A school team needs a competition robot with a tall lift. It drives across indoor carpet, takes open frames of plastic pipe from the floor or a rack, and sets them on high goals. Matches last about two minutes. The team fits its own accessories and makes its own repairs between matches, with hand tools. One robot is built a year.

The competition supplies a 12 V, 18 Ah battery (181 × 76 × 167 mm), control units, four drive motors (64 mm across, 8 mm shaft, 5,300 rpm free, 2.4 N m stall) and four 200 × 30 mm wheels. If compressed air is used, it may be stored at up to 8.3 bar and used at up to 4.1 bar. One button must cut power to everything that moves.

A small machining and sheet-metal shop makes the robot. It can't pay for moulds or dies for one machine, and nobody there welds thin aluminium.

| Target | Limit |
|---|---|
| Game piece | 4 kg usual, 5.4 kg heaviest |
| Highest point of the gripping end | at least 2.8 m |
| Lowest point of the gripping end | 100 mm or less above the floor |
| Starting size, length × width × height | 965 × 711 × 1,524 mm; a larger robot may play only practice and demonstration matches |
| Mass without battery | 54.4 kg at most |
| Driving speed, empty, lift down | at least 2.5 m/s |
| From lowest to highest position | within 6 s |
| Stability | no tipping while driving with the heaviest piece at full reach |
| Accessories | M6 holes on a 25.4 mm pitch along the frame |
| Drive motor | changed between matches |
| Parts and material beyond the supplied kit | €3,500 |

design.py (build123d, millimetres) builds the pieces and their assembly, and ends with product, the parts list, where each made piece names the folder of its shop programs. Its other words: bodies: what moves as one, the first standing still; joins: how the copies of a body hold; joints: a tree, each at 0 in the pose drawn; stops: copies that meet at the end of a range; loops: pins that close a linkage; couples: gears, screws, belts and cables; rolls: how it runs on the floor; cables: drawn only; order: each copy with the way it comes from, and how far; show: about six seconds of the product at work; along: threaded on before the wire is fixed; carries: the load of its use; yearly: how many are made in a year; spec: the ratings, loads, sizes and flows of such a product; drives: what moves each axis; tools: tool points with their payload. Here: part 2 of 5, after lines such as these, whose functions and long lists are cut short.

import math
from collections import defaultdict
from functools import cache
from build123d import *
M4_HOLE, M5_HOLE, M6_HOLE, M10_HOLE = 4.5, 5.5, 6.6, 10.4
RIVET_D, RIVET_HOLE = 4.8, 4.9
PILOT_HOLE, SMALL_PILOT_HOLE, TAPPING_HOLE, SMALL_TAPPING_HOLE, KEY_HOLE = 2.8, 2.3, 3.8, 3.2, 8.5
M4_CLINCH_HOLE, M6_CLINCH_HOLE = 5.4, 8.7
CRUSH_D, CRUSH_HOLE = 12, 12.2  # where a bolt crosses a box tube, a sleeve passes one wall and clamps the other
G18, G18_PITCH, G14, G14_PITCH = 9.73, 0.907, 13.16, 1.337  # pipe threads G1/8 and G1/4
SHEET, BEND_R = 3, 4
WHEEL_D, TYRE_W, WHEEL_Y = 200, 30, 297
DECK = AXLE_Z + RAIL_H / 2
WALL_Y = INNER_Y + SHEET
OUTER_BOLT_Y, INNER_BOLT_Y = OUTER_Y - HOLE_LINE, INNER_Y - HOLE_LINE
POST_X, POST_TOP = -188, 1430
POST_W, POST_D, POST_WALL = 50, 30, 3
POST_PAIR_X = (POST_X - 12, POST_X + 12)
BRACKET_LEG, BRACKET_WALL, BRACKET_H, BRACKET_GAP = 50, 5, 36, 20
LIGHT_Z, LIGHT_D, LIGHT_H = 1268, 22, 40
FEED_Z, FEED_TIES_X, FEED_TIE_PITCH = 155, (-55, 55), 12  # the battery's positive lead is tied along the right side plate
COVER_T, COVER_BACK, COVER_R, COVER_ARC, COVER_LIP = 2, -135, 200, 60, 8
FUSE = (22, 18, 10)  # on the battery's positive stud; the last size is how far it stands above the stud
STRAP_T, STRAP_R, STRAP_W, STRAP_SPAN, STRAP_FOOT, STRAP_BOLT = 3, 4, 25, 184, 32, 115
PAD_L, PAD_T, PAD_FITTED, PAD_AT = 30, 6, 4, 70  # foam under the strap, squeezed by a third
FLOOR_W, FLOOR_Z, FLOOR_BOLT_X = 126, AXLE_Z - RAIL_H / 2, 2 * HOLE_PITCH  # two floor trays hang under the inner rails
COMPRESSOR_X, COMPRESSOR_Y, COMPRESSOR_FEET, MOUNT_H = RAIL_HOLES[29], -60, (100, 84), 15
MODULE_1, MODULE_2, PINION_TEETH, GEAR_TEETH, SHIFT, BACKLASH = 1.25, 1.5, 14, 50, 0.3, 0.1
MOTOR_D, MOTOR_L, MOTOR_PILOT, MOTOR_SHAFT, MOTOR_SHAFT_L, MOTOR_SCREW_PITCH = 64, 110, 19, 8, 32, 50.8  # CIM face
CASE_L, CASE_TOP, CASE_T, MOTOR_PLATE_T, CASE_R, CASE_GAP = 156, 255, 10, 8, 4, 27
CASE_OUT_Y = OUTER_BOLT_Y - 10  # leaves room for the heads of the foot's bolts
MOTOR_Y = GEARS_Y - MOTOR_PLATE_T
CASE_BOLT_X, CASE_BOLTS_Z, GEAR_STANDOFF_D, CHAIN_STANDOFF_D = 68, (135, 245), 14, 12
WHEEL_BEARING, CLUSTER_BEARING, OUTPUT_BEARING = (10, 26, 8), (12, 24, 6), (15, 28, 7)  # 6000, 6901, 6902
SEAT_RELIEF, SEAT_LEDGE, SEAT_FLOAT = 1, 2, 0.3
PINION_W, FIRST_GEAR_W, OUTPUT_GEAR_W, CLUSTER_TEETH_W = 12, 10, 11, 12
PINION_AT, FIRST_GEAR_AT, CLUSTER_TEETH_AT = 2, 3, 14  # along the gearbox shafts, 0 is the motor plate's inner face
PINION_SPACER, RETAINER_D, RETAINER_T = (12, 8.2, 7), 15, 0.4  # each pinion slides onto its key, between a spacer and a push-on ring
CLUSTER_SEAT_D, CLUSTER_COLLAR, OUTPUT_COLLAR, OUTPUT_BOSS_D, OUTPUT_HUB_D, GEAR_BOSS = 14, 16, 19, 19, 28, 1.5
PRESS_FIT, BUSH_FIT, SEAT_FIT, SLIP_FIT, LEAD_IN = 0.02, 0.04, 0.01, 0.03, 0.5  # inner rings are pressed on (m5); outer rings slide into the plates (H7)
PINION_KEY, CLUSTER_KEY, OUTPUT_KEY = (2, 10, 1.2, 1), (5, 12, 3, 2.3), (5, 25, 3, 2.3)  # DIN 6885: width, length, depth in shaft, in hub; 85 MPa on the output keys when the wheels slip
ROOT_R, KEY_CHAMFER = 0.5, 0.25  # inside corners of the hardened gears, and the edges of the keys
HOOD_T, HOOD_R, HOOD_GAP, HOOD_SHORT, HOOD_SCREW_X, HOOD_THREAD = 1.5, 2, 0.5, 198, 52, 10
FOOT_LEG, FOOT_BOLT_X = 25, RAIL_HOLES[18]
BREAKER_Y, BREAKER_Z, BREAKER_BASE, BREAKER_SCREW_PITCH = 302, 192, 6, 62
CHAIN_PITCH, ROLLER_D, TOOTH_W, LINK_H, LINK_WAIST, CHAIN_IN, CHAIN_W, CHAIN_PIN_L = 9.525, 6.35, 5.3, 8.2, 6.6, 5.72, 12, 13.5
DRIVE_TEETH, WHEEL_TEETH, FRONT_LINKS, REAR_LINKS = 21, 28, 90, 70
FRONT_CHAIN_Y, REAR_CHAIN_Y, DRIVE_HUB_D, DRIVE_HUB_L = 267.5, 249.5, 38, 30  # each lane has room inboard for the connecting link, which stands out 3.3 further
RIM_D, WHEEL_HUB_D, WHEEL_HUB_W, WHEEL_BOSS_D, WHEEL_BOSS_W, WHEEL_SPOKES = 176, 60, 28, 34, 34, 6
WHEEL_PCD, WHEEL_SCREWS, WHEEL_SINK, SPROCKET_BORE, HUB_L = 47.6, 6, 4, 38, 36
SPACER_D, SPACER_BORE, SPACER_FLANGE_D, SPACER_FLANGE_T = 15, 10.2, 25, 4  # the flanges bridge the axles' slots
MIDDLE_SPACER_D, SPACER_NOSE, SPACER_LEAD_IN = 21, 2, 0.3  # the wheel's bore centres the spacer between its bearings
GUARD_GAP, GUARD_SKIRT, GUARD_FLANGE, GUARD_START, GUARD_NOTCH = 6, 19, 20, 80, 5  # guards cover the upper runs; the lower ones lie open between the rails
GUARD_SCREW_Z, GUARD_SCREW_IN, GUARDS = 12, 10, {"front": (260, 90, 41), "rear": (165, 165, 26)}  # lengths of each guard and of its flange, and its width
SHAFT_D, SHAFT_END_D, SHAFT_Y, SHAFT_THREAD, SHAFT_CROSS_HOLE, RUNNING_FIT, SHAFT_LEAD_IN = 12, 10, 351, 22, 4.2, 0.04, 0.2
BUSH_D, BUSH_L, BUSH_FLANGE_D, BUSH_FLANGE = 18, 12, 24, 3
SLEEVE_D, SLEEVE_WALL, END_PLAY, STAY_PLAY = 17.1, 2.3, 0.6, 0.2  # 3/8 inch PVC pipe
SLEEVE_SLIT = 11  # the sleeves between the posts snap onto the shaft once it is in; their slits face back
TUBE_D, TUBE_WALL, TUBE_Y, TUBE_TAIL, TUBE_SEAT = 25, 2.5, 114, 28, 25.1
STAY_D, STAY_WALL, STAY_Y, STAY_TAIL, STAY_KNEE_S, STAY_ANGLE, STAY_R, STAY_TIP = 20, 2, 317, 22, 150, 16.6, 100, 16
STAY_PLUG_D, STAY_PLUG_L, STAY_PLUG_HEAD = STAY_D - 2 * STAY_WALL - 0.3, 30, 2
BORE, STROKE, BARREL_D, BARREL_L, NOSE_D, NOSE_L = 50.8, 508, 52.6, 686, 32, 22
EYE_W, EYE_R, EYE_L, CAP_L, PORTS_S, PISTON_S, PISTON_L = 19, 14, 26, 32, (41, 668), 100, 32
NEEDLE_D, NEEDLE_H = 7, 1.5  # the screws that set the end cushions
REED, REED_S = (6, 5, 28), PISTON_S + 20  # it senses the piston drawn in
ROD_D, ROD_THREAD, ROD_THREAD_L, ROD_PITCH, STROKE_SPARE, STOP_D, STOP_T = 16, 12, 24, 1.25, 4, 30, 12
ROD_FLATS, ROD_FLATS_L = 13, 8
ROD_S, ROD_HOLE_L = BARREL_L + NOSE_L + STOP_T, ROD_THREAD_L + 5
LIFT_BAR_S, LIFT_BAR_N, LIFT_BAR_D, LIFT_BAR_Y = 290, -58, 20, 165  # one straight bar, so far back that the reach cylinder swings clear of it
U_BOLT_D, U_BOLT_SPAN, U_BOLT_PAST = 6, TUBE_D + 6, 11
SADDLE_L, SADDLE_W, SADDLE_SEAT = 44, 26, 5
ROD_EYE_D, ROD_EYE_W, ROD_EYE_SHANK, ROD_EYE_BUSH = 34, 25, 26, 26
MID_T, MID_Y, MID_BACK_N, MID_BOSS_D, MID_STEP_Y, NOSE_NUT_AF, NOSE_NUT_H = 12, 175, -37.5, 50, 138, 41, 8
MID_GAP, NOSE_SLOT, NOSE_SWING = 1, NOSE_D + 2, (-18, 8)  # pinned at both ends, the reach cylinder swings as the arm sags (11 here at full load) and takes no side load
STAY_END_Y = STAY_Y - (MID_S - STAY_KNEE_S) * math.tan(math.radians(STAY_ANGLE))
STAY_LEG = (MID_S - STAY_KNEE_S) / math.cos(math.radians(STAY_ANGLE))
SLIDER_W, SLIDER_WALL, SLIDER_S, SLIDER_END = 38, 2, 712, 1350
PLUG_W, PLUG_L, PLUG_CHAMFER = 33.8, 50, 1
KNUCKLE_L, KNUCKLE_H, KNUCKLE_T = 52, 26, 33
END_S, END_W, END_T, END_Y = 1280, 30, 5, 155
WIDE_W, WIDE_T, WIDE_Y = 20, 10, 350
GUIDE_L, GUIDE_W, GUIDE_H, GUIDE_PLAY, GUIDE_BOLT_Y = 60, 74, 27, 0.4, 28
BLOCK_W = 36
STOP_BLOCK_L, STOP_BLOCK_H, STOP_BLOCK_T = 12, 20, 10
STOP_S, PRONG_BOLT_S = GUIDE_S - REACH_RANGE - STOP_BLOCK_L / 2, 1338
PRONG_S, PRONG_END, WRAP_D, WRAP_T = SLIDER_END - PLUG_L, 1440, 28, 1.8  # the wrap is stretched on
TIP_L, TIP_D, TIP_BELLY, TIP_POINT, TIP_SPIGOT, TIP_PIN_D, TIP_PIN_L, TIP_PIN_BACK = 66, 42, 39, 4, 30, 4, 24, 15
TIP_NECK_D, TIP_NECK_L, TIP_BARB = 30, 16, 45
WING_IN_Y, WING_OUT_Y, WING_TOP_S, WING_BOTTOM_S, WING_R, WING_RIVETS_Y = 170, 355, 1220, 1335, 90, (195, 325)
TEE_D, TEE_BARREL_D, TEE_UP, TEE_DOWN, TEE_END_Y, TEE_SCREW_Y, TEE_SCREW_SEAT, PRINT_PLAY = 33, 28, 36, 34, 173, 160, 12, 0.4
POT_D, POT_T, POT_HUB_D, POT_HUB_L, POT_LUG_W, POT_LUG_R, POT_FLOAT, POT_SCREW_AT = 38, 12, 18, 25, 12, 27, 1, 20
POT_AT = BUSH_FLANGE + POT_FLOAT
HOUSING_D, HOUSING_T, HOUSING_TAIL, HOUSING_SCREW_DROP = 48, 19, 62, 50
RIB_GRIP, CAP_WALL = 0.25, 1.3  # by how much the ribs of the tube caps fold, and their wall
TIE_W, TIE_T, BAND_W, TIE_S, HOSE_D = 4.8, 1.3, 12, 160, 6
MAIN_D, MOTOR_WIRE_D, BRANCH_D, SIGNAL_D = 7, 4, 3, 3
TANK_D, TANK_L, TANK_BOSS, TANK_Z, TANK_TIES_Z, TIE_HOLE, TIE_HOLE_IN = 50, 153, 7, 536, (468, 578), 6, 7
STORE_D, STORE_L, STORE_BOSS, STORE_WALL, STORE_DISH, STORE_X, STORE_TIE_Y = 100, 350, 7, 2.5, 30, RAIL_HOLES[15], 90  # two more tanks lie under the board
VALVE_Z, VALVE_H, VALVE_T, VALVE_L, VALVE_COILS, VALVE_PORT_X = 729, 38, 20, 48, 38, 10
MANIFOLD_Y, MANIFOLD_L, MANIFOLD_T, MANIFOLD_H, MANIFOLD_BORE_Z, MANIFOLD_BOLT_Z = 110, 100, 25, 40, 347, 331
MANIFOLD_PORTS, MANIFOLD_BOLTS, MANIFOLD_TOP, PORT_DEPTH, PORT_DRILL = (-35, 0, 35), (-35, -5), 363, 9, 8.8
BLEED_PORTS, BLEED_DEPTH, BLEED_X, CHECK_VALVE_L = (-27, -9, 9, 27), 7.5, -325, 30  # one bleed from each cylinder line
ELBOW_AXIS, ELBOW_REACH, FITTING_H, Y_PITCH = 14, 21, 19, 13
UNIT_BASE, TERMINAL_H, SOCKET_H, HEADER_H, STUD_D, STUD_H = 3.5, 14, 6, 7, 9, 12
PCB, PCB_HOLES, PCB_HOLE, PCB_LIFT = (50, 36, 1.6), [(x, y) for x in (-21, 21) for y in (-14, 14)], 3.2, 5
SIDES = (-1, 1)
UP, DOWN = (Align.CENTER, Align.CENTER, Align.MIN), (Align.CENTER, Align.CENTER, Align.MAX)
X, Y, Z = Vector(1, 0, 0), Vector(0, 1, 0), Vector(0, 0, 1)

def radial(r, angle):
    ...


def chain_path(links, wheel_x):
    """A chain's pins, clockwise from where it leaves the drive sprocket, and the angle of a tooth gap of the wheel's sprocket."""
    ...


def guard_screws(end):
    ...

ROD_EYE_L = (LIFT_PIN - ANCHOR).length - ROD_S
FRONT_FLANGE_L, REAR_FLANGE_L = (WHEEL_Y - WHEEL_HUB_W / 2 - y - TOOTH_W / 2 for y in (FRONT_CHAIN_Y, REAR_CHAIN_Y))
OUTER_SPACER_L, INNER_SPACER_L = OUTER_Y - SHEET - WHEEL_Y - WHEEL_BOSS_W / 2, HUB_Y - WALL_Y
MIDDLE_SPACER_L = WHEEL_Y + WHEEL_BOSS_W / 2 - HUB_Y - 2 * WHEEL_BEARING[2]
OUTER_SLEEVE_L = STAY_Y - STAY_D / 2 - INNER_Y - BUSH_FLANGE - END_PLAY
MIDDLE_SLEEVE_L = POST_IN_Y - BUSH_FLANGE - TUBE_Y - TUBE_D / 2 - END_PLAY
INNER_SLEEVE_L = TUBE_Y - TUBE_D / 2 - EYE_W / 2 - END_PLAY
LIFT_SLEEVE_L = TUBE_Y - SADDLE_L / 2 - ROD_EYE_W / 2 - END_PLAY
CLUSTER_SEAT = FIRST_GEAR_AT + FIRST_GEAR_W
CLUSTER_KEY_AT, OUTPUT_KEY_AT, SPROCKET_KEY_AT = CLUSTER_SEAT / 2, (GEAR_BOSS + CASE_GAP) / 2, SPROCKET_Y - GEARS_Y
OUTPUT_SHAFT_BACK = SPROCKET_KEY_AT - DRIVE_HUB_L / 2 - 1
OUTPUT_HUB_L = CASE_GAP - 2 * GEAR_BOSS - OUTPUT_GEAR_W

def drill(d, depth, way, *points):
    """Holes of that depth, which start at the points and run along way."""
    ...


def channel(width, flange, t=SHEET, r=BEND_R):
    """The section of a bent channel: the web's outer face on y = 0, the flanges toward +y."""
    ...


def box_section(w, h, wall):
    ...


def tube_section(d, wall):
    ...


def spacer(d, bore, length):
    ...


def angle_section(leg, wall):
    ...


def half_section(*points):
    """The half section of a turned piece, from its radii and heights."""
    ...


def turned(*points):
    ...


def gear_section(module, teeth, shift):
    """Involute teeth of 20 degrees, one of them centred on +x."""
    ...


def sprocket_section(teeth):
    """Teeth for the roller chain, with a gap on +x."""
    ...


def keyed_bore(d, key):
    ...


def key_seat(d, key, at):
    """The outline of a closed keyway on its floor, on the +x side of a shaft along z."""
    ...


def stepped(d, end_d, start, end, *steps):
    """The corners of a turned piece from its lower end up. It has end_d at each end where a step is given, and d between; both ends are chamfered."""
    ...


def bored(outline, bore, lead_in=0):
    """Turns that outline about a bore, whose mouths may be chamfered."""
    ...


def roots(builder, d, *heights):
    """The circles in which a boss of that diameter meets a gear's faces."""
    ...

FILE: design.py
def gear(module, teeth, shift, width, bore, key, boss=None, hub=None):
    """Teeth from z = 0 up. A boss below them bears on a bearing's inner ring, and a hub above them lengthens the keyway; each has a diameter and a length."""
    with BuildPart() as wheel:
        extrude(gear_section(module, teeth, shift), width)
        if hub:
            Cylinder(boss[0] / 2, boss[1], align=DOWN)
            Cylinder(hub[0] / 2, width + hub[1], align=UP)
            fillet(roots(wheel, boss[0], 0) + roots(wheel, hub[0], width), ROOT_R)
        extrude(keyed_bore(bore, key), CASE_GAP, both=True, mode=Mode.SUBTRACT)
    return wheel.part


MOTOR_PINION = (MODULE_1, PINION_TEETH, SHIFT, PINION_W, MOTOR_SHAFT + SLIP_FIT, PINION_KEY)
FIRST_GEAR = (MODULE_1, GEAR_TEETH, -SHIFT, FIRST_GEAR_W, CLUSTER_SEAT_D, CLUSTER_KEY)  # pressed on, which alone carries 50 N m; the motors stall at 17
OUTPUT_GEAR = (MODULE_2, GEAR_TEETH, -SHIFT, OUTPUT_GEAR_W, OUTPUT_BEARING[0] + SLIP_FIT, OUTPUT_KEY, (OUTPUT_BOSS_D, GEAR_BOSS), (OUTPUT_HUB_D, OUTPUT_HUB_L))


def make_motor_pinion():
    return gear(*MOTOR_PINION)


def make_first_gear():
    return gear(*FIRST_GEAR)


def make_output_gear():
    return gear(*OUTPUT_GEAR)


def shaft_outline(d, start, end, *steps):
    """A shaft with a bearing seat at each end, and between them steps of a diameter, a start and an end."""
    r, between = (d + SEAT_FIT) / 2, [(step_d / 2, z) for step_d, *ends in steps for z in ends]
    return [(0, start), (r - LEAD_IN, start), (r, start + LEAD_IN), (r, between[0][1]), *between, (r, between[-1][1]), (r, end - LEAD_IN), (r - LEAD_IN, end), (0, end)]


CLUSTER_OUTLINE = shaft_outline(CLUSTER_BEARING[0], -CLUSTER_BEARING[2], CASE_GAP + CLUSTER_BEARING[2], (CLUSTER_SEAT_D + PRESS_FIT, 0, CLUSTER_SEAT), (CLUSTER_COLLAR, CLUSTER_SEAT, CASE_GAP))
OUTPUT_OUTLINE = shaft_outline(OUTPUT_BEARING[0], OUTPUT_SHAFT_BACK, CASE_GAP + OUTPUT_BEARING[2], (OUTPUT_COLLAR, 0, GEAR_BOSS))


def make_cluster_shaft():
    with BuildPart() as shaft:
        revolve(half_section(*CLUSTER_OUTLINE), Axis.Z)
        extrude(Plane.XY.offset(CLUSTER_TEETH_AT) * gear_section(MODULE_2, PINION_TEETH, SHIFT), CLUSTER_TEETH_W)
        fillet(roots(shaft, CLUSTER_COLLAR, CLUSTER_TEETH_AT, CLUSTER_TEETH_AT + CLUSTER_TEETH_W), ROOT_R)
        extrude(key_seat(CLUSTER_SEAT_D, CLUSTER_KEY, CLUSTER_KEY_AT), 2 * CLUSTER_KEY[2], mode=Mode.SUBTRACT)
    return shaft.part


def make_output_shaft():
    with BuildPart() as shaft:
        revolve(half_section(*OUTPUT_OUTLINE), Axis.Z)
        for at in (OUTPUT_KEY_AT, SPROCKET_KEY_AT):
            extrude(key_seat(OUTPUT_BEARING[0], OUTPUT_KEY, at), 2 * OUTPUT_KEY[2], mode=Mode.SUBTRACT)
    return shaft.part


HOOD_W, HOOD_D, HOOD_DROP = CASE_L + 2 * (HOOD_GAP + HOOD_T), CASE_OUT_Y - WALL_Y - 1, CASE_TOP + HOOD_T - DECK - 2
HOOD_SCREWS = [(x, s * HOOD_SCREW_X) for x in (CASE_T / 2, CASE_OUT_Y - MOTOR_Y - MOTOR_PLATE_T / 2) for s in SIDES]
HOOD_EAR_HOLES = [(CASE_OUT_Y - BREAKER_Y, CASE_TOP + HOOD_T - BREAKER_Z + s * BREAKER_SCREW_PITCH / 2) for s in SIDES]


def make_gearbox_hood():
    """Upside down: x runs in from the outer plate's face. The skirts are cut short over the chains."""
    with BuildPart() as hood:
        extrude(Plane.YZ * channel(HOOD_W, HOOD_DROP, HOOD_T, HOOD_R), HOOD_D)
        with Locations((CASE_OUT_Y - MOTOR_Y, 0, CASE_TOP + HOOD_T - HOOD_SHORT)):
            Box(HOOD_D, HOOD_W, HOOD_DROP, align=(Align.MIN, Align.CENTER, Align.MIN), mode=Mode.SUBTRACT)
        add(drill(M4_HOLE, HOOD_T, Z, *HOOD_SCREWS), mode=Mode.SUBTRACT)
        add(drill(M4_CLINCH_HOLE, HOOD_W, Y, *[(x, -HOOD_W / 2, z) for x, z in HOOD_EAR_HOLES]), mode=Mode.SUBTRACT)
    return hood.part


def make_gearbox_foot():
    with BuildPart() as foot:
        extrude(Plane.YZ * angle_section(FOOT_LEG, SHEET), CASE_L / 2, both=True)
        add(drill(M6_HOLE, SHEET, Y, *[(s * CASE_BOLT_X, 0, CASE_BOLTS_Z[0] - DECK) for s in SIDES]), mode=Mode.SUBTRACT)
        add(drill(M6_HOLE, SHEET, Z, *[(s * FOOT_BOLT_X, OUTER_BOLT_Y - CASE_OUT_Y, 0) for s in SIDES]), mode=Mode.SUBTRACT)
    return foot.part


# ======== Wheel fittings

HUB_SOCKET_D, HUB_SOCKET_L, SPIGOT_D = WHEEL_BOSS_D + 0.05, (WHEEL_BOSS_W - WHEEL_HUB_W) / 2 + 0.5, SPROCKET_BORE - 0.05
HUB_BORE, HUB_SEAT_D, HUB_SEAT_AT = WHEEL_BEARING[1] - 2 * SEAT_LEDGE, WHEEL_BEARING[1] - SEAT_FIT, HUB_L - WHEEL_BEARING[2] - SEAT_FLOAT
HUB_SEAT = [(HUB_SEAT_D / 2 + LEAD_IN, HUB_L), (HUB_SEAT_D / 2, HUB_L - LEAD_IN), (HUB_SEAT_D / 2, HUB_SEAT_AT), (HUB_BORE / 2, HUB_SEAT_AT)]
HUB_SOCKET = [(HUB_SOCKET_D / 2 + LEAD_IN, 0), (HUB_SOCKET_D / 2, LEAD_IN), (HUB_SOCKET_D / 2, HUB_SOCKET_L), (HUB_BORE / 2, HUB_SOCKET_L)]


def hub_outline(flange):
    return [(WHEEL_HUB_D / 2, 0), *stepped(WHEEL_HUB_D, SPIGOT_D, 0, HUB_L, 0, HUB_L - flange)[2:]]


def sprocket_hub(flange):
    """Centres on the wheel's boss at z = 0, and carries the sprocket on its spigot. The wheel's inner bearing sits in its far end, so that no chain overhangs."""
    with BuildPart() as hub:
        revolve(half_section(*hub_outline(flange), *HUB_SEAT, *reversed(HUB_SOCKET)), Axis.Z)
        with PolarLocations(WHEEL_PCD / 2, WHEEL_SCREWS):
            Cylinder(M5_HOLE / 2, flange, align=UP, mode=Mode.SUBTRACT)
    return hub.part


def make_front_hub():
    return sprocket_hub(FRONT_FLANGE_L)


def make_rear_hub():
    return sprocket_hub(REAR_FLANGE_L)


def chain_guard(end):
    """A roof over the chain, with a flange up the side plate and a skirt down the outside."""
    (length, flange, w), t = GUARDS[end], HOOD_T
    with BuildPart() as guard:
        with BuildSketch(Plane.YZ) as section:
            Polygon((0, 0), (w - t, 0), (w - t, -GUARD_SKIRT), (w, -GUARD_SKIRT), (w, t), (t, t), (t, GUARD_FLANGE), (0, GUARD_FLANGE), align=None)
            for corners, r in ((((0, 0), (w, t)), HOOD_R + t), (((t, t), (w - t, 0)), HOOD_R)):
                fillet([v for v in section.vertices() if any(math.dist((v.X, v.Y), corner) < 0.01 for corner in corners)], r)
        extrude(amount=length / 2, both=True)
        with Locations(*[(s * (flange + length) / 2, 0) for s in SIDES]):
            Box(length, 2 * GUARD_NOTCH, 2 * GUARD_FLANGE, mode=Mode.SUBTRACT)
        add(drill(M4_HOLE, t, Y, *guard_screws(end)), mode=Mode.SUBTRACT)
    return guard.part


def make_front_guard():
    return chain_guard("front")


def make_rear_guard():
    return chain_guard("rear")


OUTER_SPACER_OUTLINE, INNER_SPACER_OUTLINE = (stepped(SPACER_FLANGE_D, SPACER_D, 0, length, length - SPACER_FLANGE_T, 0) for length in (OUTER_SPACER_L, INNER_SPACER_L))
MIDDLE_SPACER_OUTLINE = stepped(MIDDLE_SPACER_D, SPACER_D, 0, MIDDLE_SPACER_L, SPACER_NOSE, SPACER_NOSE)


def make_outer_spacer():
    return bored(OUTER_SPACER_OUTLINE, SPACER_BORE)


def make_inner_spacer():
    return bored(INNER_SPACER_OUTLINE, SPACER_BORE)


def make_bearing_spacer():
    return bored(MIDDLE_SPACER_OUTLINE, SPACER_BORE, SPACER_LEAD_IN)


# ======== Arm

SHAFT_SHOULDER = STAY_Y + STAY_D / 2 + STAY_PLAY  # the nuts tighten on it, and squeeze neither stays nor bushes
SLEEVE_HANG = (SLEEVE_D - SHAFT_D + RUNNING_FIT) / 2 - SLEEVE_WALL  # a slit sleeve lies on the shaft


def make_shoulder_shaft():
    r, end = (SHAFT_D - RUNNING_FIT) / 2, SHAFT_END_D / 2
    half = [(r, SHAFT_SHOULDER - SHAFT_LEAD_IN), (r - SHAFT_LEAD_IN, SHAFT_SHOULDER), (end, SHAFT_SHOULDER), (end, SHAFT_Y - 1), (end - 1, SHAFT_Y), (0, SHAFT_Y)]  # both ends M10
    with BuildPart() as shaft:
        revolve(half_section(*[(x, -z) for x, z in reversed(half)], *half), Axis.Z)
        add(drill(SHAFT_CROSS_HOLE, SHAFT_D, X, (-SHAFT_D / 2, 0, TEE_SCREW_Y)), mode=Mode.SUBTRACT)
    return shaft.part


def sawn_tube(d, wall, length):
    with BuildPart() as tube:
        extrude(tube_section(d, wall), length)
    return tube.part


def make_outer_sleeve():
    return sawn_tube(SLEEVE_D, SLEEVE_WALL, OUTER_SLEEVE_L)


def slit_sleeve(length):
    """Open toward +x."""
    with BuildPart() as sleeve:
        add(sawn_tube(SLEEVE_D, SLEEVE_WALL, length))
        Box(SLEEVE_D, SLEEVE_SLIT, length, align=(Align.MIN, Align.CENTER, Align.MIN), mode=Mode.SUBTRACT)
    return sleeve.part


def make_middle_sleeve():
    return slit_sleeve(MIDDLE_SLEEVE_L)


def make_inner_sleeve():
    return slit_sleeve(INNER_SLEEVE_L)


def make_lift_sleeve():
    return sawn_tube(TUBE_D, STAY_WALL, LIFT_SLEEVE_L)


TUBE_END = END_S + END_W / 2


def make_arm_rail():
    with BuildPart() as rail:
        extrude(Plane.YZ.offset(-TUBE_TAIL) * tube_section(TUBE_D, TUBE_WALL), TUBE_TAIL + TUBE_END)
        add(drill(SHAFT_D, TUBE_D, Y, (0, -TUBE_D / 2, 0)), mode=Mode.SUBTRACT)
        add(drill(M6_HOLE, TUBE_D, Z, (END_S, 0, -TUBE_D / 2)), mode=Mode.SUBTRACT)
    return rail.part


def make_stay():
    knee = Vector(STAY_KNEE_S, 0)
    with BuildPart() as stay:
        with BuildLine() as centre:
            FilletPolyline((-STAY_TAIL, 0), knee, knee + radial(STAY_LEG + STAY_TIP, STAY_ANGLE), radius=STAY_R)
        sweep(Plane.YZ.offset(-STAY_TAIL) * tube_section(STAY_D, STAY_WALL), centre.line)
        add(drill(SHAFT_D, STAY_D + 2, Y, (0, -STAY_D / 2 - 1, 0)), mode=Mode.SUBTRACT)
        add(drill(M6_HOLE, STAY_D + 2, Z, knee + radial(STAY_LEG, STAY_ANGLE) - Z * (STAY_D / 2 + 1)), mode=Mode.SUBTRACT)
    return stay.part


STAY_PLUG_OUTLINE = [(0, -STAY_PLUG_L), (STAY_PLUG_D / 2 - 1, -STAY_PLUG_L), (STAY_PLUG_D / 2, 1 - STAY_PLUG_L), (STAY_PLUG_D / 2, 0), (STAY_D / 2, 0), (STAY_D / 2, STAY_PLUG_HEAD - 1), (STAY_D / 2 - 1, STAY_PLUG_HEAD), (0, STAY_PLUG_HEAD)]


def make_stay_plug():
    """Fills a stay's lower end, where the bolt squeezes it."""
    with BuildPart() as plug:
        revolve(half_section(*STAY_PLUG_OUTLINE), Axis.Z)
        add(drill(M6_HOLE, STAY_D, X, (-STAY_D / 2, 0, -STAY_TIP)), mode=Mode.SUBTRACT)
    return plug.part


U_BOLT_LEGS_Y = [s * TUBE_Y + t * U_BOLT_SPAN / 2 for s in SIDES for t in SIDES]


def make_lift_bar():
    with BuildPart() as bar:
        Cylinder((LIFT_BAR_D - RUNNING_FIT) / 2, 2 * LIFT_BAR_Y)
        chamfer(bar.edges().filter_by(GeomType.CIRCLE), 1)
        add(drill(M6_HOLE, LIFT_BAR_D, X, *[(-LIFT_BAR_D / 2, 0, y) for y in U_BOLT_LEGS_Y]), mode=Mode.SUBTRACT)
    return bar.part


SADDLE_TOP, SADDLE_BOTTOM = -TUBE_D / 2 + SADDLE_SEAT, LIFT_BAR_N + LIFT_BAR_D / 2 - SADDLE_SEAT


def make_saddle():
    """Seats the lift bar square behind a rail, whose axis is x."""
    with BuildPart() as saddle:
        with Locations((0, 0, SADDLE_TOP)):
            Box(SADDLE_W, SADDLE_L, SADDLE_TOP - SADDLE_BOTTOM, align=DOWN)
        add(drill(TUBE_D, SADDLE_W, X, (-SADDLE_W / 2, 0, 0)), mode=Mode.SUBTRACT)
        add(drill(LIFT_BAR_D, SADDLE_L, Y, (0, -SADDLE_L / 2, LIFT_BAR_N)), mode=Mode.SUBTRACT)
        add(drill(M6_HOLE, -LIFT_BAR_N, -Z, *[(0, s * U_BOLT_SPAN / 2, 0) for s in SIDES]), mode=Mode.SUBTRACT)
    return saddle.part


def make_rod_eye():
    with BuildPart() as eye:
        with BuildSketch(Plane.XY.offset(-ROD_EYE_W / 2)) as outline:
            Circle(ROD_EYE_D / 2)
            Rectangle(ROD_EYE_L, ROD_EYE_SHANK, align=(Align.MAX, Align.CENTER))
            fillet(outline.vertices().filter_by_position(Axis.X, -ROD_EYE_D / 2, -1), 10)
            Circle((ROD_EYE_BUSH - BUSH_FIT) / 2, mode=Mode.SUBTRACT)
        extrude(amount=ROD_EYE_W)
        chamfer(eye.faces().sort_by(Axis.Z)[-1].inner_wires().edges(), LEAD_IN)
        add(drill(ROD_THREAD, ROD_HOLE_L, X, (-ROD_EYE_L, 0, 0)), mode=Mode.SUBTRACT)  # M12 x 1.25
    return eye.part


def make_stop_washer():
    with BuildPart() as washer:
        Cylinder(STOP_D / 2, STOP_T, align=UP)
        Hole(ROD_D / 2 - 0.2)  # it grips the rod
    return washer.part


MID_BOLTS_Y = U_BOLT_LEGS_Y + [s * STAY_END_Y for s in SIDES]


def make_mid_bar():
    """Stands square to the arm: the rails lie in seats and the stays on its front edge, the cylinder's nose is free in the slot of its boss."""
    half = [(MID_Y, MID_BACK_N), (MID_Y, -STAY_D / 2), (MID_STEP_Y + 2, -STAY_D / 2), (MID_STEP_Y, SADDLE_TOP)]
    with BuildPart() as bar:
        with BuildSketch() as outline:
            Polygon(*half, *[(-y, n) for y, n in reversed(half)], align=None)
            with Locations((0, sum(NOSE_SWING) / 2)):
                SlotCenterToCenter(NOSE_SWING[1] - NOSE_SWING[0], MID_BOSS_D, rotation=90)
                fillet(outline.vertices().filter_by(lambda v: abs(v.X) > MID_Y - 1 or (abs(v.X) < MID_BOSS_D and round(v.Y, 3) in (SADDLE_TOP, MID_BACK_N))), 4)
                SlotCenterToCenter(NOSE_SWING[1] - NOSE_SWING[0], NOSE_SLOT, rotation=90, mode=Mode.SUBTRACT)
            with Locations(*[(s * TUBE_Y, 0) for s in SIDES]):
                Circle(TUBE_D / 2, mode=Mode.SUBTRACT)
        extrude(amount=MID_T)
        add(drill(M6_HOLE, -MID_BACK_N, Y, *[(y, MID_BACK_N, MID_T / 2) for y in MID_BOLTS_Y]), mode=Mode.SUBTRACT)
    return bar.part


END_BOLTS_Y = [s * y for y in (TUBE_Y, GUIDE_BOLT_Y) for s in SIDES]


def make_end_bar():
    with BuildPart() as bar:
        Box(END_W, 2 * END_Y, END_T, align=UP)
        add(drill(M6_HOLE, END_T, Z, *[(0, y) for y in END_BOLTS_Y]), mode=Mode.SUBTRACT)
    return bar.part


def make_wide_bar():
    """Keeps the game piece from swinging on the prong."""
    with BuildPart() as bar:
        Box(WIDE_W, 2 * WIDE_Y, WIDE_T, align=UP)
        add(drill(M6_HOLE, WIDE_T, Z, *[(0, y) for y in END_BOLTS_Y]), mode=Mode.SUBTRACT)
        add(drill(RIVET_HOLE, WIDE_T, Z, *[(0, s * y) for y in WING_RIVETS_Y for s in SIDES]), mode=Mode.SUBTRACT)
    return bar.part


def make_wing():
    with BuildPart() as wing:
        with BuildSketch() as outline:
            with Locations((WING_TOP_S - END_S, WING_IN_Y)):
                Rectangle(WING_BOTTOM_S - WING_TOP_S, WING_OUT_Y - WING_IN_Y, align=(Align.MIN, Align.MIN))
            corners = outline.vertices().group_by(Axis.Y)
            fillet([*corners[0], corners[-1].sort_by(Axis.X)[-1]], 10)
            fillet(outline.vertices().group_by(Axis.Y)[-1].sort_by(Axis.X)[0], WING_R)
            with Locations(*[(0, y) for y in WING_RIVETS_Y]):
                Circle(RIVET_HOLE / 2, mode=Mode.SUBTRACT)
        extrude(amount=COVER_T)
    return wing.part


def make_rail_block():
    """The rail passes along z."""
    with BuildPart() as block:
        Box(2 * GUIDE_H, BLOCK_W, END_W)
        Hole(TUBE_SEAT / 2)
        chamfer(block.edges().filter_by(GeomType.CIRCLE).sort_by(Axis.Z)[-1], LEAD_IN)
        add(drill(M6_HOLE, 2 * GUIDE_H, X, (-GUIDE_H, 0, 0)), mode=Mode.SUBTRACT)
    return block.part


GROOVE_W = SLIDER_W + GUIDE_PLAY
GUIDE_BOLTS = [(s * (GUIDE_L - END_W) / 2, t * GUIDE_BOLT_Y) for s in SIDES for t in SIDES]


def make_guide_half():
    with BuildPart() as guide:
        Box(GUIDE_L, GUIDE_W, GUIDE_H, align=DOWN)
        Box(GUIDE_L, GROOVE_W, GROOVE_W / 2, align=DOWN, mode=Mode.SUBTRACT)
        add(drill(M6_HOLE, GUIDE_H, -Z, *GUIDE_BOLTS), mode=Mode.SUBTRACT)
    return guide.part


def make_slider():
    with BuildPart() as slider:
        extrude(Plane.YZ * box_section(SLIDER_W, SLIDER_W, SLIDER_WALL), SLIDER_END - SLIDER_S)
        add(drill(M6_HOLE, SLIDER_W, Y, *[(s - SLIDER_S, -SLIDER_W / 2, 0) for s in (STOP_S, PRONG_BOLT_S)]), mode=Mode.SUBTRACT)
    return slider.part


KNUCKLE_PIN_AT = STOP_S - ROD_S


def make_rod_knuckle():
    """The rod screws into its face on x = 0; it turns on the slider's cross sleeve."""
    with BuildPart() as knuckle:
        with BuildSketch():
            with Locations((KNUCKLE_L / 2, 0)):
                RectangleRounded(KNUCKLE_L, KNUCKLE_H, 1)
            with Locations((KNUCKLE_PIN_AT, 0)):
                Circle(CRUSH_HOLE / 2, mode=Mode.SUBTRACT)
        extrude(amount=KNUCKLE_T / 2, both=True)
        add(drill(ROD_THREAD, KNUCKLE_PIN_AT, X, (0, 0, 0)), mode=Mode.SUBTRACT)  # M12 x 1.25
    return knuckle.part


def make_knuckle_sleeve():
    return spacer(CRUSH_D, M6_HOLE, PLUG_W)


def make_stop_block():
    with BuildPart() as block:
        Box(STOP_BLOCK_L, STOP_BLOCK_H, STOP_BLOCK_T, align=UP)
        Hole(M6_HOLE / 2)
    return block.part


PRONG_PLUG_BOLT = SLIDER_END - PRONG_BOLT_S


def make_prong_plug():
    """Fills the slider's end round the prong; its face is z = 0."""
    with BuildPart() as block:
        Box(PLUG_W, PLUG_W, PLUG_L, align=DOWN)
        chamfer(block.edges().filter_by(Axis.Z), PLUG_CHAMFER)
        Hole(TUBE_SEAT / 2)
        chamfer(block.edges().filter_by(GeomType.CIRCLE).sort_by(Axis.Z)[-1], LEAD_IN)
        add(drill(M6_HOLE, PLUG_W, Y, (0, -PLUG_W / 2, -PRONG_PLUG_BOLT)), mode=Mode.SUBTRACT)
    return block.part


def make_prong_tube():
    with BuildPart() as tube:
        extrude(Plane.YZ * tube_section(TUBE_D, TUBE_WALL), PRONG_END - PRONG_S)
        add(drill(M6_HOLE, TUBE_D, Y, (PRONG_BOLT_S - PRONG_S, -TUBE_D / 2, 0)), mode=Mode.SUBTRACT)
        add(drill(TIP_PIN_D, TUBE_D, Y, (PRONG_END - TIP_PIN_BACK - PRONG_S, -TUBE_D / 2, 0)), mode=Mode.SUBTRACT)
    return tube.part


def make_prong_wrap():
    return sawn_tube(WRAP_D, WRAP_T, PRONG_END - SLIDER_END)


TIP_SHANK, TIP_PIN_HOLE = TUBE_D / 2 - TUBE_WALL - 0.1, TIP_PIN_D - 0.05
TIP_BARB_END = TIP_NECK_L + (TIP_D - TIP_NECK_D) / 2 / math.tan(math.radians(TIP_BARB))
TIP_OUTLINE = [(0, -TIP_SPIGOT), (TIP_SHANK - 1, -TIP_SPIGOT), (TIP_SHANK, 1 - TIP_SPIGOT), (TIP_SHANK, 0), (WRAP_D / 2, 0), (TIP_NECK_D / 2, TIP_NECK_L), (TIP_D / 2, TIP_BARB_END), (TIP_D / 2, TIP_BELLY), (TIP_POINT / 2, TIP_L), (0, TIP_L)]


def make_prong_tip():
    with BuildPart() as tip:
        revolve(half_section(*TIP_OUTLINE), Axis.Z)
        add(drill(TIP_PIN_HOLE, TUBE_D, Y, (0, -TUBE_D / 2, -TIP_PIN_BACK)), mode=Mode.SUBTRACT)
    return tip.part


def make_pivot_tee():
    """Caps the left rail, and turns the shaft with the arm. The rail runs along x, the shaft along z."""
    barrel = TEE_END_Y - TUBE_Y
    with BuildPart() as tee:
        with Locations(Plane.YZ.offset(-TEE_UP)):
            Cylinder(TEE_D / 2, TEE_UP + TEE_DOWN, align=UP)
        fillet(tee.edges().filter_by(GeomType.CIRCLE).sort_by(Axis.X)[0], 5)
        Cylinder(TEE_BARREL_D / 2, barrel, align=UP)
        add(drill(TUBE_D + PRINT_PLAY, TUBE_TAIL + TEE_DOWN + 1, X, (-TUBE_TAIL - 1, 0, 0)), mode=Mode.SUBTRACT)
        Cylinder((SHAFT_D + PRINT_PLAY) / 2, barrel, align=UP, mode=Mode.SUBTRACT)
        with Locations((0, 0, -SLEEVE_D / 2)):  # a cross slot lets the sleeve in
            Box(SLEEVE_D + 2 * PRINT_PLAY, TEE_D, TEE_D, align=DOWN, mode=Mode.SUBTRACT)
        add(drill(M4_HOLE, TEE_BARREL_D, X, (-TEE_BARREL_D / 2, 0, TEE_SCREW_Y - TUBE_Y)), mode=Mode.SUBTRACT)
        for s in SIDES:  # seats for screw head and nut
            add(drill(10, 3, X * s, (s * TEE_SCREW_SEAT, 0, TEE_SCREW_Y - TUBE_Y)), mode=Mode.SUBTRACT)
    return tee.part


def make_sensor_housing():
    """Lies on the left post with its rim on z = 0, and keeps the potentiometer from turning."""
    with BuildPart() as housing:
        with BuildSketch() as outline:
            Circle(HOUSING_D / 2)
            Rectangle(HOUSING_D - 8, HOUSING_TAIL, align=(Align.CENTER, Align.MAX))
            fillet(outline.vertices().group_by(Axis.Y)[0], 8)
            with Locations(*[(x - POST_X, -HOUSING_SCREW_DROP) for x in POST_PAIR_X]):
                Circle(TAPPING_HOLE / 2, mode=Mode.SUBTRACT)
            Circle(POT_HUB_D / 2 + 1, mode=Mode.SUBTRACT)
        extrude(amount=HOUSING_T)
        Cylinder((POT_D + PRINT_PLAY) / 2, POT_AT + POT_T + POT_FLOAT, align=UP, mode=Mode.SUBTRACT)
        Box(HOUSING_D, POT_LUG_W + PRINT_PLAY, POT_AT + POT_T + POT_FLOAT, align=(Align.MAX, Align.CENTER, Align.MIN), mode=Mode.SUBTRACT)
    return housing.part


def make_manifold():
    """Its bore runs along y through the origin; all ports are G1/8."""
    top = MANIFOLD_TOP - MANIFOLD_BORE_Z
    with BuildPart() as manifold:
        with Locations((0, 0, top)):
            Box(MANIFOLD_T, MANIFOLD_L, MANIFOLD_H, align=DOWN)
        add(drill(PORT_DRILL, MANIFOLD_L, Y, (0, -MANIFOLD_L / 2, 0)), mode=Mode.SUBTRACT)
        add(drill(PORT_DRILL, top, -Z, *[(0, y, top) for y in MANIFOLD_PORTS]), mode=Mode.SUBTRACT)
        add(drill(G18, PORT_DEPTH, -Z, *[(0, y, top) for y in MANIFOLD_PORTS]), mode=Mode.SUBTRACT)
        for d, depth in ((PORT_DRILL, MANIFOLD_T / 2), (G18, BLEED_DEPTH)):
            add(drill(d, depth, X, *[(-MANIFOLD_T / 2, y, 0) for y in BLEED_PORTS]), mode=Mode.SUBTRACT)
        for s in SIDES:
            add(drill(G18, PORT_DEPTH, Y * -s, (0, s * MANIFOLD_L / 2, 0)), mode=Mode.SUBTRACT)
        add(drill(M6_HOLE, MANIFOLD_T, X, *[(-MANIFOLD_T / 2, y, MANIFOLD_BOLT_Z - MANIFOLD_BORE_Z) for y in MANIFOLD_BOLTS]), mode=Mode.SUBTRACT)
    return manifold.part


def make_sensor_board():
    with BuildPart() as board:
        with BuildSketch():
            Rectangle(*PCB[:2])
            with Locations(*PCB_HOLES):
                Circle(PCB_HOLE / 2, mode=Mode.SUBTRACT)
        extrude(amount=PCB[2])
    return board.part


# ======== Bought: fasteners, bearings and bushes


def hexagon(af):
    with BuildSketch() as section:
        RegularPolygon(af / 2, 6, major_radius=False)
    return section.sketch


@cache
def make_hex_bolt(d, length):
    af, head = {6: (10, 4), 10: (16, 6.4)}[d]
    with BuildPart() as bolt:
        extrude(hexagon(af), head)
        revolve(half_section((0, 0), (af, 0), (af / 2, head), (0, head)), Axis.Z, mode=Mode.INTERSECT)
        revolve(half_section((0, 0), (d / 2, 0), (d / 2, 0.6 - length), (d / 2 - 0.6, -length), (0, -length)), Axis.Z)
    return bolt.part


@cache
def make_button_screw(d, length):
    head = 0.55 * d
    with BuildPart() as screw:
        Cylinder(0.95 * d, head, align=UP)
        fillet(screw.edges().sort_by(Axis.Z)[-1], 0.85 * head)
        extrude(Plane.XY.offset(head) * hexagon(0.6 * d), -0.55 * head, mode=Mode.SUBTRACT)
        revolve(half_section((0, 0), (d / 2, 0), (d / 2, 0.5 - length), (d / 2 - 0.5, -length), (0, -length)), Axis.Z)
    return screw.part


@cache
def make_cap_screw(d, length):
    with BuildPart() as screw:
        Cylinder(0.85 * d, d, align=UP)
        chamfer(screw.edges().sort_by(Axis.Z)[-1], 0.08 * d)
        extrude(Plane.XY.offset(d) * hexagon(0.8 * d), -d / 2, mode=Mode.SUBTRACT)
        revolve(half_section((0, 0), (d / 2, 0), (d / 2, 0.5 - length), (d / 2 - 0.5, -length), (0, -length)), Axis.Z)
    return screw.part

@cache
def make_tapping_screw(d, length):
    with BuildPart() as screw:
        Cylinder(0.94 * d, 0.8 * d, align=UP)
        fillet(screw.edges().sort_by(Axis.Z)[-1], 0.45 * d)
        with Locations((0, 0, 0.8 * d)), PolarLocations(0, 2, angular_range=180):
            Box(d, 0.2 * d, 0.4 * d, align=DOWN, mode=Mode.SUBTRACT)
        revolve(half_section((0, 0), (d / 2, 0), (d / 2, 0.8 * d - length), (0.1 * d, -length), (0, -length)), Axis.Z)
    return screw.part


def make_set_screw(d, length):
    with BuildPart() as screw:
        Cylinder(d / 2, length, align=DOWN)
        chamfer(screw.edges().sort_by(Axis.Z)[0], 0.12 * d)
        extrude(hexagon(d / 2), -0.55 * d, mode=Mode.SUBTRACT)
    return screw.part


@cache
def make_lock_nut(d):
    af, body, height = {4: (7, 3.2, 5), 6: (10, 5.2, 7), 10: (16, 8.4, 11.4)}[d]
    with BuildPart() as nut:
        extrude(hexagon(af), body)
        Cylinder(0.47 * af, height, align=UP)
        fillet(nut.edges().sort_by(Axis.Z)[-1], 0.07 * af)
        Cylinder(d / 2, height, align=UP, mode=Mode.SUBTRACT)
    return nut.part


def make_clinch_nut(d):
    shank, body, height = {4: (M4_CLINCH_HOLE, 7.9, 2), 6: (M6_CLINCH_HOLE, 11, 4)}[d]
    return turned((d / 2, -0.9), (shank / 2, -0.9), (shank / 2, 0), (body / 2, 0), (body / 2, height), (d / 2, height))


def make_wing_screw(d, length):
    span, height, boss, lobe = 33, 17, 8, 5.5
    with BuildPart() as screw:
        revolve(half_section((0, boss), (5.5, boss), (6.5, 0), (d / 2, 0), (d / 2, 0.6 - length), (d / 2 - 0.6, -length), (0, -length)), Axis.Z)
        with BuildSketch(Plane.XZ):
            for s in SIDES:
                SlotArc(Edge.make_line((s * lobe / 2, boss - 2), (s * (span / 2 - lobe), height - lobe)), 2 * lobe)
        extrude(amount=1.6, both=True)
    return screw.part


def make_nose_nut():
    with BuildPart() as nut:
        extrude(hexagon(NOSE_NUT_AF), NOSE_NUT_H)
        Cylinder(NOSE_D / 2, NOSE_NUT_H, align=UP, mode=Mode.SUBTRACT)
    return nut.part


def make_ring(d, bore, length):
    """A washer, a plain spacer or a plain bush."""
    return sawn_tube(d, (d - bore) / 2, length)


@cache
def make_blind_rivet(grip):
    r = RIVET_D / 2
    with BuildPart() as rivet:
        revolve(half_section((1.5, 1.6), (3.5, 1.4), (5, 0.6), (5, 0), (r, 0), (r, -grip), (3.5, -grip - 0.3), (3.5, -grip - 2), (2.6, -grip - RIVET_D), (0, -grip - RIVET_D), (0, 0.6), (1.5, 0.6)), Axis.Z)
    return rivet.part


def make_shoulder_screw():
    span = BRACKET_GAP + 2 * BRACKET_WALL
    with BuildPart() as screw:
        revolve(half_section((0, 8), (8.4, 8), (9, 7.4), (9, 0), (SHAFT_D / 2, 0), (SHAFT_D / 2, -span), (5, -span), (5, -span - 15), (4, -span - 16), (0, -span - 16)), Axis.Z)
        extrude(Plane.XY.offset(8) * hexagon(6), -4.9, mode=Mode.SUBTRACT)
    return screw.part


def make_pin(d, length):
    with BuildPart() as pin:
        Cylinder(d / 2, length, align=UP)
        chamfer(pin.edges().filter_by(GeomType.CIRCLE), 0.4)
    return pin.part


def make_key(key):
    with BuildPart() as bar:
        with BuildSketch():
            SlotOverall(key[1], key[0])
        extrude(amount=key[0])
        chamfer(bar.edges().group_by(Axis.Z)[-1], KEY_CHAMFER)
    return bar.part


def make_u_bolt(legs):
    """The tube's axis is x; the legs point to -z."""
    r = U_BOLT_SPAN / 2
    with BuildPart() as bolt:
        with BuildLine(Plane.YZ) as centre:
            Line((-r, -legs), (-r, 0))
            ThreePointArc((-r, 0), (0, r), (r, 0))
            Line((r, 0), (r, -legs))
        with BuildSketch(Plane((0, -r, -legs))):
            Circle(U_BOLT_D / 2)
        sweep(path=centre.line)
    return bolt.part


def make_inner_ring(bearing):
    bore, d, width = bearing
    return make_ring(bore + 0.32 * (d - bore), bore, width)


def make_outer_ring(bearing):
    bore, d, width = bearing
    return make_ring(d, bore + 0.32 * (d - bore) + 0.6, width)


def make_flanged_bush():
    with BuildPart() as bush:
        Cylinder(BUSH_FLANGE_D / 2, BUSH_FLANGE, align=UP)
        Cylinder(BUSH_D / 2, BUSH_L - BUSH_FLANGE, align=DOWN)
        Hole(SHAFT_D / 2)
    return bush.part


def make_grommet(hole, panel, lip):
    """It is pushed in from above, until its lip snaps out below."""
    r = hole / 2
    with BuildPart() as grommet:
        revolve(half_section((r - 3, -2), (r + lip, -2), (r + lip, 0), (r, 0), (r, panel), (r + 3, panel), (r + 3, panel + 2), (r - 3, panel + 2)), Axis.Z)
    return grommet.part


def make_end_cap(w, wall, h=None):
    """A ribbed plug in a tube whose end is z = 0: round, unless it has a second side."""
    head, deep = (3, 11) if w <= TUBE_D else (4, 13)

    def layer(inset, z, height):
        with BuildPart() as part:
            with BuildSketch(Plane.XY.offset(z)):
                RectangleRounded(w - 2 * inset, h - 2 * inset, 2 if inset < wall else 1) if h else Circle(w / 2 - inset)
            extrude(amount=height)
        return part.part

    with BuildPart() as cap:
        add(layer(0, 0, head))
        fillet(cap.faces().sort_by(Axis.Z)[-1].edges(), 0.4 * head)
        add([layer(wall + 1.2, -deep, deep), *[layer(wall - RIB_GRIP, -deep * k / 4.6, 0.9) for k in range(1, 5)]])
        add(layer(wall + 1.2 + CAP_WALL, -deep, deep + head - CAP_WALL), mode=Mode.SUBTRACT)
    return cap.part


def make_battery_pad():
    """As the strap squeezes it."""
    with BuildPart() as pad:
        Box(PAD_L, STRAP_W, PAD_FITTED, align=DOWN)
    return pad.part


def make_terminal_boot():
    """Stretched over a live stud whose top is z = 0."""
    r = STUD_D / 2 - 0.2
    with BuildPart() as boot:
        revolve(half_section((r, -STUD_H), (r + 2, -STUD_H), (r + 2, 1), (r + 1, 2), (r - 0.6, 2), (r - 0.6, 0), (r, 0)), Axis.Z)
    return boot.part


def make_terminal_fuse():
    """Clamped on the battery's positive stud, whose top is z = 0; the lead leaves from above."""
    with BuildPart() as fuse:
        with Locations((0, 0, FUSE[2])):
            Box(FUSE[0], FUSE[1], FUSE[2] + STUD_H, align=DOWN)
        fillet(fuse.edges().filter_by(Axis.Z), 2)
        add(drill(STUD_D, STUD_H, -Z, (0, 0, 0)), mode=Mode.SUBTRACT)
    return fuse.part


def make_rubber_mount():
    with BuildPart() as mount:
        Cylinder(7.5, MOUNT_H, align=UP)
        with Locations((0, 0, MOUNT_H / 2)):
            Cylinder(2, MOUNT_H + 20)
    return mount.part


def tie(inside, width, head):
    """A strap drawn round that outline, with its head at a point of it."""
    with BuildPart() as strap:
        with BuildSketch():
            offset(inside, TIE_T)
            with Locations(head):
                Rectangle(8, 8)
            add(inside, mode=Mode.SUBTRACT)
        extrude(amount=width / 2, both=True)
    return strap.part


def make_tank_tie():
    with BuildSketch() as inside:
        Circle(TANK_D / 2)
        Rectangle(TANK_D, TANK_D / 2 + TIE_HOLE_IN - TIE_T / 2, align=(Align.CENTER, Align.MIN))
    return tie(inside.sketch, TIE_W, (0, -TANK_D / 2))


def make_light_tie():
    with BuildSketch() as inside:
        Rectangle(POST_W, POST_D + LIGHT_D)
    return tie(inside.sketch, TIE_W, (POST_W / 2, 0))


def tangent(point, r):
    """Where a line from a point touches a circle about the origin, on the anticlockwise side."""
    point = Vector(point)
    return radial(r, math.degrees(math.atan2(point.Y, point.X) + math.acos(r / point.length)))


def make_store_tie():
    """Round both floor tanks and their tray; the tanks' axes are z, and y points up."""
    r, corner = STORE_D / 2, Vector(FLOOR_W / 2, -STORE_D / 2 - SHEET)
    touch = X * r + tangent(corner - X * r, r)
    with BuildSketch() as inside:
        SlotCenterToCenter(STORE_D, STORE_D)
        Polygon(corner, touch, (-touch.X, touch.Y), (-corner.X, corner.Y), align=None)
    return tie(inside.sketch, TIE_W, (0, r))


def make_feed_tie():
    """Through two holes of the side plate, whose outer face is y = 0, and round the lead."""
    depth = SHEET + MAIN_D + 0.4
    with BuildSketch() as inside:
        Rectangle(FEED_TIE_PITCH - TIE_T, depth, align=(Align.CENTER, Align.MIN))
    return tie(inside.sketch, TIE_W, (0, depth))


def make_wrap_tie():
    with BuildSketch() as inside:
        Circle(WRAP_D / 2)
    return tie(inside.sketch, TIE_W, (-WRAP_D / 2, 0))


def make_switch_tie():
    """Holds the reed switch on the +x side of the cylinder."""
    r, corner = BARREL_D / 2, Vector(BARREL_D / 2 + REED[1], REED[0] / 2)
    touch = tangent(corner, r)
    with BuildSketch() as inside:
        Circle(r)
        Polygon(corner, touch, (touch.X, -touch.Y), (corner.X, -corner.Y), align=None)
    return tie(inside.sketch, TIE_W, (0, r))


LEAD_ROOM, HOSE_ROOM = 3.2, HOSE_D + 0.4


def make_post_tie(hoses=False):
    """Holds the leads behind a post, and perhaps two hoses on its inner side; y points outward."""
    x, y = POST_W / 2, POST_D / 2
    with BuildSketch() as inside:
        Polygon((x, y), (-x, y), (-x - LEAD_ROOM, y - 3), (-x - LEAD_ROOM, 4), (-x, -y), *[(s * (VALVE_PORT_X + 2), -y - HOSE_ROOM) for s in SIDES] * hoses, (x, -y), align=None)
    return tie(inside.sketch, TIE_W, (0, -y) if not hoses else (x, 0))


HOSE_Y = BARREL_D / 2 + HOSE_D / 2 + 0.3


def make_barrel_tie(width):
    """Holds the hose that lies along the -y side of the cylinder."""
    r, small = BARREL_D / 2, HOSE_D / 2 + 0.3
    lean = math.degrees(math.asin((r - small) / HOSE_Y))
    with BuildSketch() as inside:
        Circle(r)
        with Locations((0, -HOSE_Y)):
            Circle(small)
        Polygon(radial(r, 180 + lean), radial(small, 180 + lean) - Y * HOSE_Y, radial(small, -lean) - Y * HOSE_Y, radial(r, -lean), align=None)
    return tie(inside.sketch, width, (0, r))


# ======== Bought: drive


def make_wheel_centre():
    web = 4
    with BuildPart() as wheel:
        extrude(tube_section(RIM_D, 5), TYRE_W / 2, both=True)
        with Locations((0, 0, TYRE_W / 2 - 2 * web)):
            Cylinder(RIM_D / 2 - 1, web, align=UP)
            with PolarLocations(RIM_D / 4 + 6, WHEEL_SPOKES, 180 / WHEEL_SPOKES):  # ribs on the inner side
                Box(RIM_D / 2 - 18, 6, TYRE_W - 3 * web, align=DOWN)
            with PolarLocations(RIM_D / 3, WHEEL_SPOKES):
                Cylinder(15, web, align=UP, mode=Mode.SUBTRACT)
        Cylinder(WHEEL_HUB_D / 2, WHEEL_HUB_W)
        Cylinder(WHEEL_BOSS_D / 2, WHEEL_BOSS_W)
        Hole(WHEEL_BEARING[1] / 2 - SEAT_LEDGE)
        with Locations(*[(0, 0, s * (WHEEL_BOSS_W - WHEEL_BEARING[2]) / 2) for s in SIDES]):
            Cylinder(WHEEL_BEARING[1] / 2 - PRESS_FIT, WHEEL_BEARING[2], mode=Mode.SUBTRACT)
        with Locations((0, 0, WHEEL_HUB_W / 2)), PolarLocations(WHEEL_PCD / 2, WHEEL_SCREWS):
            CounterBoreHole(M5_HOLE / 2, 5, WHEEL_SINK)
    return wheel.part


def make_tyre():
    with BuildPart() as tyre:
        extrude(tube_section(WHEEL_D, (WHEEL_D - RIM_D) / 2), TYRE_W / 2, both=True)
        fillet(tyre.edges().filter_by(GeomType.CIRCLE).sort_by(SortBy.RADIUS)[-2:], 5)
    return tyre.part


def make_wheel_sprocket():
    with BuildPart() as sprocket:
        extrude(sprocket_section(WHEEL_TEETH), TOOTH_W / 2, both=True)
        Hole(SPROCKET_BORE / 2)
        with PolarLocations(WHEEL_PCD / 2, WHEEL_SCREWS):
            Hole(2.5)
    return sprocket.part


def make_drive_sprocket():
    rows = FRONT_CHAIN_Y - REAR_CHAIN_Y
    with BuildPart() as sprocket:
        Cylinder(DRIVE_HUB_D / 2, DRIVE_HUB_L)
        for s in SIDES:
            extrude(Plane.XY.offset(s * rows / 2) * sprocket_section(DRIVE_TEETH), TOOTH_W / 2, both=True)
        extrude(keyed_bore(OUTPUT_BEARING[0] + SLIP_FIT, OUTPUT_KEY), DRIVE_HUB_L, both=True, mode=Mode.SUBTRACT)
        add(drill(5, DRIVE_HUB_D / 2, -X, (0, 0, 0)), mode=Mode.SUBTRACT)
    return sprocket.part


@cache
def make_chain(links, wheel_x):
    pins = chain_path(links, wheel_x)[0]
    edges = {s: [] for s in SIDES}
    for before, pin, after in zip(pins[-1:] + pins, pins, pins[1:] + pins[:1]):
        for s in SIDES:
            edges[s] += [pin + (after - before).normalized().cross(Z) * s * LINK_H / 2, (pin + after) / 2 + (after - pin).normalized().cross(Z) * s * LINK_WAIST / 2]
    with BuildPart() as chain:
        with BuildSketch(Plane.XY.offset(CHAIN_IN / 2)):
            Polygon(*reversed(edges[-1]), align=None)
            Polygon(*reversed(edges[1]), align=None, mode=Mode.SUBTRACT)
        extrude(amount=(CHAIN_W - CHAIN_IN) / 2)
        mirror(about=Plane.XY)
        with Locations(*pins):
            Cylinder(ROLLER_D / 2, CHAIN_PIN_L)
    return chain.part


MOTOR_TERMINALS = [(s * 12, 0, -MOTOR_L - 6) for s in SIDES]


def make_motor_case():
    with BuildPart() as case:
        Cylinder(MOTOR_D / 2, MOTOR_L, align=DOWN)
        chamfer(case.edges().filter_by(GeomType.CIRCLE), 1.5)
        for z in (-10, 10 - MOTOR_L):  # seams of the end shields
            extrude(Plane.XY.offset(z) * tube_section(MOTOR_D + 2, 1.5), 0.4, both=True, mode=Mode.SUBTRACT)
        Cylinder(MOTOR_PILOT / 2, 2.5, align=UP)
        with Locations(*MOTOR_TERMINALS):
            Cylinder(3.5, 6, align=UP)
        add(drill(MOTOR_SHAFT + 0.1, 24, -Z, (0, 0, 3)), mode=Mode.SUBTRACT)
        add(drill(5, 10, -Z, *[(s * MOTOR_SCREW_PITCH / 2, 0) for s in SIDES]), mode=Mode.SUBTRACT)
    return case.part


PINION_KEY_AT = MOTOR_PLATE_T + PINION_AT + PINION_W / 2


def make_motor_shaft():
    with BuildPart() as shaft:
        with Locations((0, 0, MOTOR_SHAFT_L)):
            Cylinder(MOTOR_SHAFT / 2, MOTOR_SHAFT_L + 20, align=DOWN)
        chamfer(shaft.edges().sort_by(Axis.Z)[-1], LEAD_IN)
        extrude(key_seat(MOTOR_SHAFT, PINION_KEY, PINION_KEY_AT), PINION_KEY[2], mode=Mode.SUBTRACT)
    return shaft.part


def make_retaining_ring():
    """Its six teeth bite the shaft."""
    with BuildPart() as ring:
        with BuildSketch():
            Circle(RETAINER_D / 2)
            Circle((MOTOR_SHAFT - BUSH_FIT) / 2, mode=Mode.SUBTRACT)
            with PolarLocations(MOTOR_SHAFT / 2, 6):
                Rectangle(3, 1, mode=Mode.SUBTRACT)
        extrude(amount=RETAINER_T)
    return ring.part


# ======== Bought: air


def make_cylinder_body():
    """The rear eye's axis is y, the rod leaves along +x, the ports face -y."""
    r, bore_end = BARREL_D / 2, PISTON_S + PISTON_L + STROKE
    with BuildPart() as body:
        with BuildSketch():
            with BuildLine():
                Polyline((EYE_L, 0), (EYE_L, r - 1.5), (EYE_L + 1.5, r), (EYE_L + CAP_L, r), (EYE_L + CAP_L + 2, r - 0.7), (EYE_L + CAP_L + 4, r), (BARREL_L - CAP_L - 4, r), (BARREL_L - CAP_L - 2, r - 0.7), (BARREL_L - CAP_L, r), (BARREL_L - 1, r), (BARREL_L, r - 1), (BARREL_L, NOSE_D / 2), (BARREL_L + NOSE_L - 1, NOSE_D / 2), (BARREL_L + NOSE_L, NOSE_D / 2 - 1))
                Polyline((BARREL_L + NOSE_L, NOSE_D / 2 - 1), (BARREL_L + NOSE_L, ROD_D / 2 + 0.05), (PORTS_S[1] + 6, ROD_D / 2 + 0.05), (PORTS_S[1] + 6, ROD_D / 2 + 2), (bore_end, ROD_D / 2 + 2), (bore_end, BORE / 2), (PISTON_S, BORE / 2), (PISTON_S, 5), (PORTS_S[0] - 5, 5), (PORTS_S[0] - 5, 0), (EYE_L, 0))
            make_face()
        revolve(axis=Axis.X)
        with BuildSketch(Plane.XZ):
            Circle(EYE_R)
            Rectangle(EYE_L, 2 * EYE_R, align=(Align.MIN, Align.CENTER))
            Circle(SHAFT_D / 2 + 0.03, mode=Mode.SUBTRACT)
        extrude(amount=EYE_W / 2, both=True)
        add(drill(NEEDLE_D, 2 * NEEDLE_H, -Y, *[(s, r + NEEDLE_H, 0) for s in PORTS_S]))
        with Locations(*[(s, r + NEEDLE_H, 0) for s in PORTS_S]):
            Box(NEEDLE_D + 1, NEEDLE_H, 1, mode=Mode.SUBTRACT)
        add(drill(G14, 11, Y, *[(s, -r - 1, 0) for s in PORTS_S]), mode=Mode.SUBTRACT)
        add(drill(6, r - 2, Y, *[(s, -r, 0) for s in PORTS_S]), mode=Mode.SUBTRACT)
    return body.part


def make_cylinder_rod():
    piston = PISTON_S + STROKE_SPARE
    with BuildPart() as rod:
        for d, start, end in ((BORE - 0.1, piston, piston + PISTON_L), (ROD_D, piston, ROD_S), (ROD_THREAD, ROD_S, ROD_S + ROD_THREAD_L)):
            with Locations(Plane.YZ.offset(start)):
                Cylinder(d / 2, end - start, align=UP)
        chamfer(rod.edges().sort_by(Axis.X)[-1], 0.8)
        with Locations(*[(ROD_S - 1 - ROD_FLATS_L / 2, s * (ROD_FLATS + ROD_D) / 2, 0) for s in SIDES]):  # spanner flats
            Box(ROD_FLATS_L, ROD_D, ROD_D, mode=Mode.SUBTRACT)
    return rod.part


def stud(d, af, height=5):
    """The hexagon of a fitting on z = 0, and its thread below."""
    with BuildPart() as part:
        extrude(hexagon(af), height)
        Cylinder(d / 2, 6, align=DOWN)
    return part.part


def make_fitting(height=FITTING_H):
    """A straight fitting, or a check valve in a longer one."""
    with BuildPart() as fitting:
        add(stud(G18, 13))
        Cylinder(5.9, height - 2.5, align=UP)
        Cylinder(4.8, height, align=UP)
        add(drill(HOSE_D + 0.2, 15, -Z, (0, 0, height)), mode=Mode.SUBTRACT)
        Hole(2.2)
    return fitting.part


def make_y_fitting():
    with BuildPart() as fitting:
        add(stud(G18, 13))
        with BuildSketch(Plane.XY.offset(5)):
            SlotCenterToCenter(Y_PITCH, 12)
        extrude(amount=FITTING_H)
        add(drill(HOSE_D + 0.2, 15, -Z, *[(s * Y_PITCH / 2, 0, FITTING_H + 5) for s in SIDES]), mode=Mode.SUBTRACT)
        with Locations((0, 0, 9)):
            Box(Y_PITCH + 2, 4, 3, mode=Mode.SUBTRACT)
        add(drill(4.4, 15, Z, (0, 0, -6)), mode=Mode.SUBTRACT)
    return fitting.part
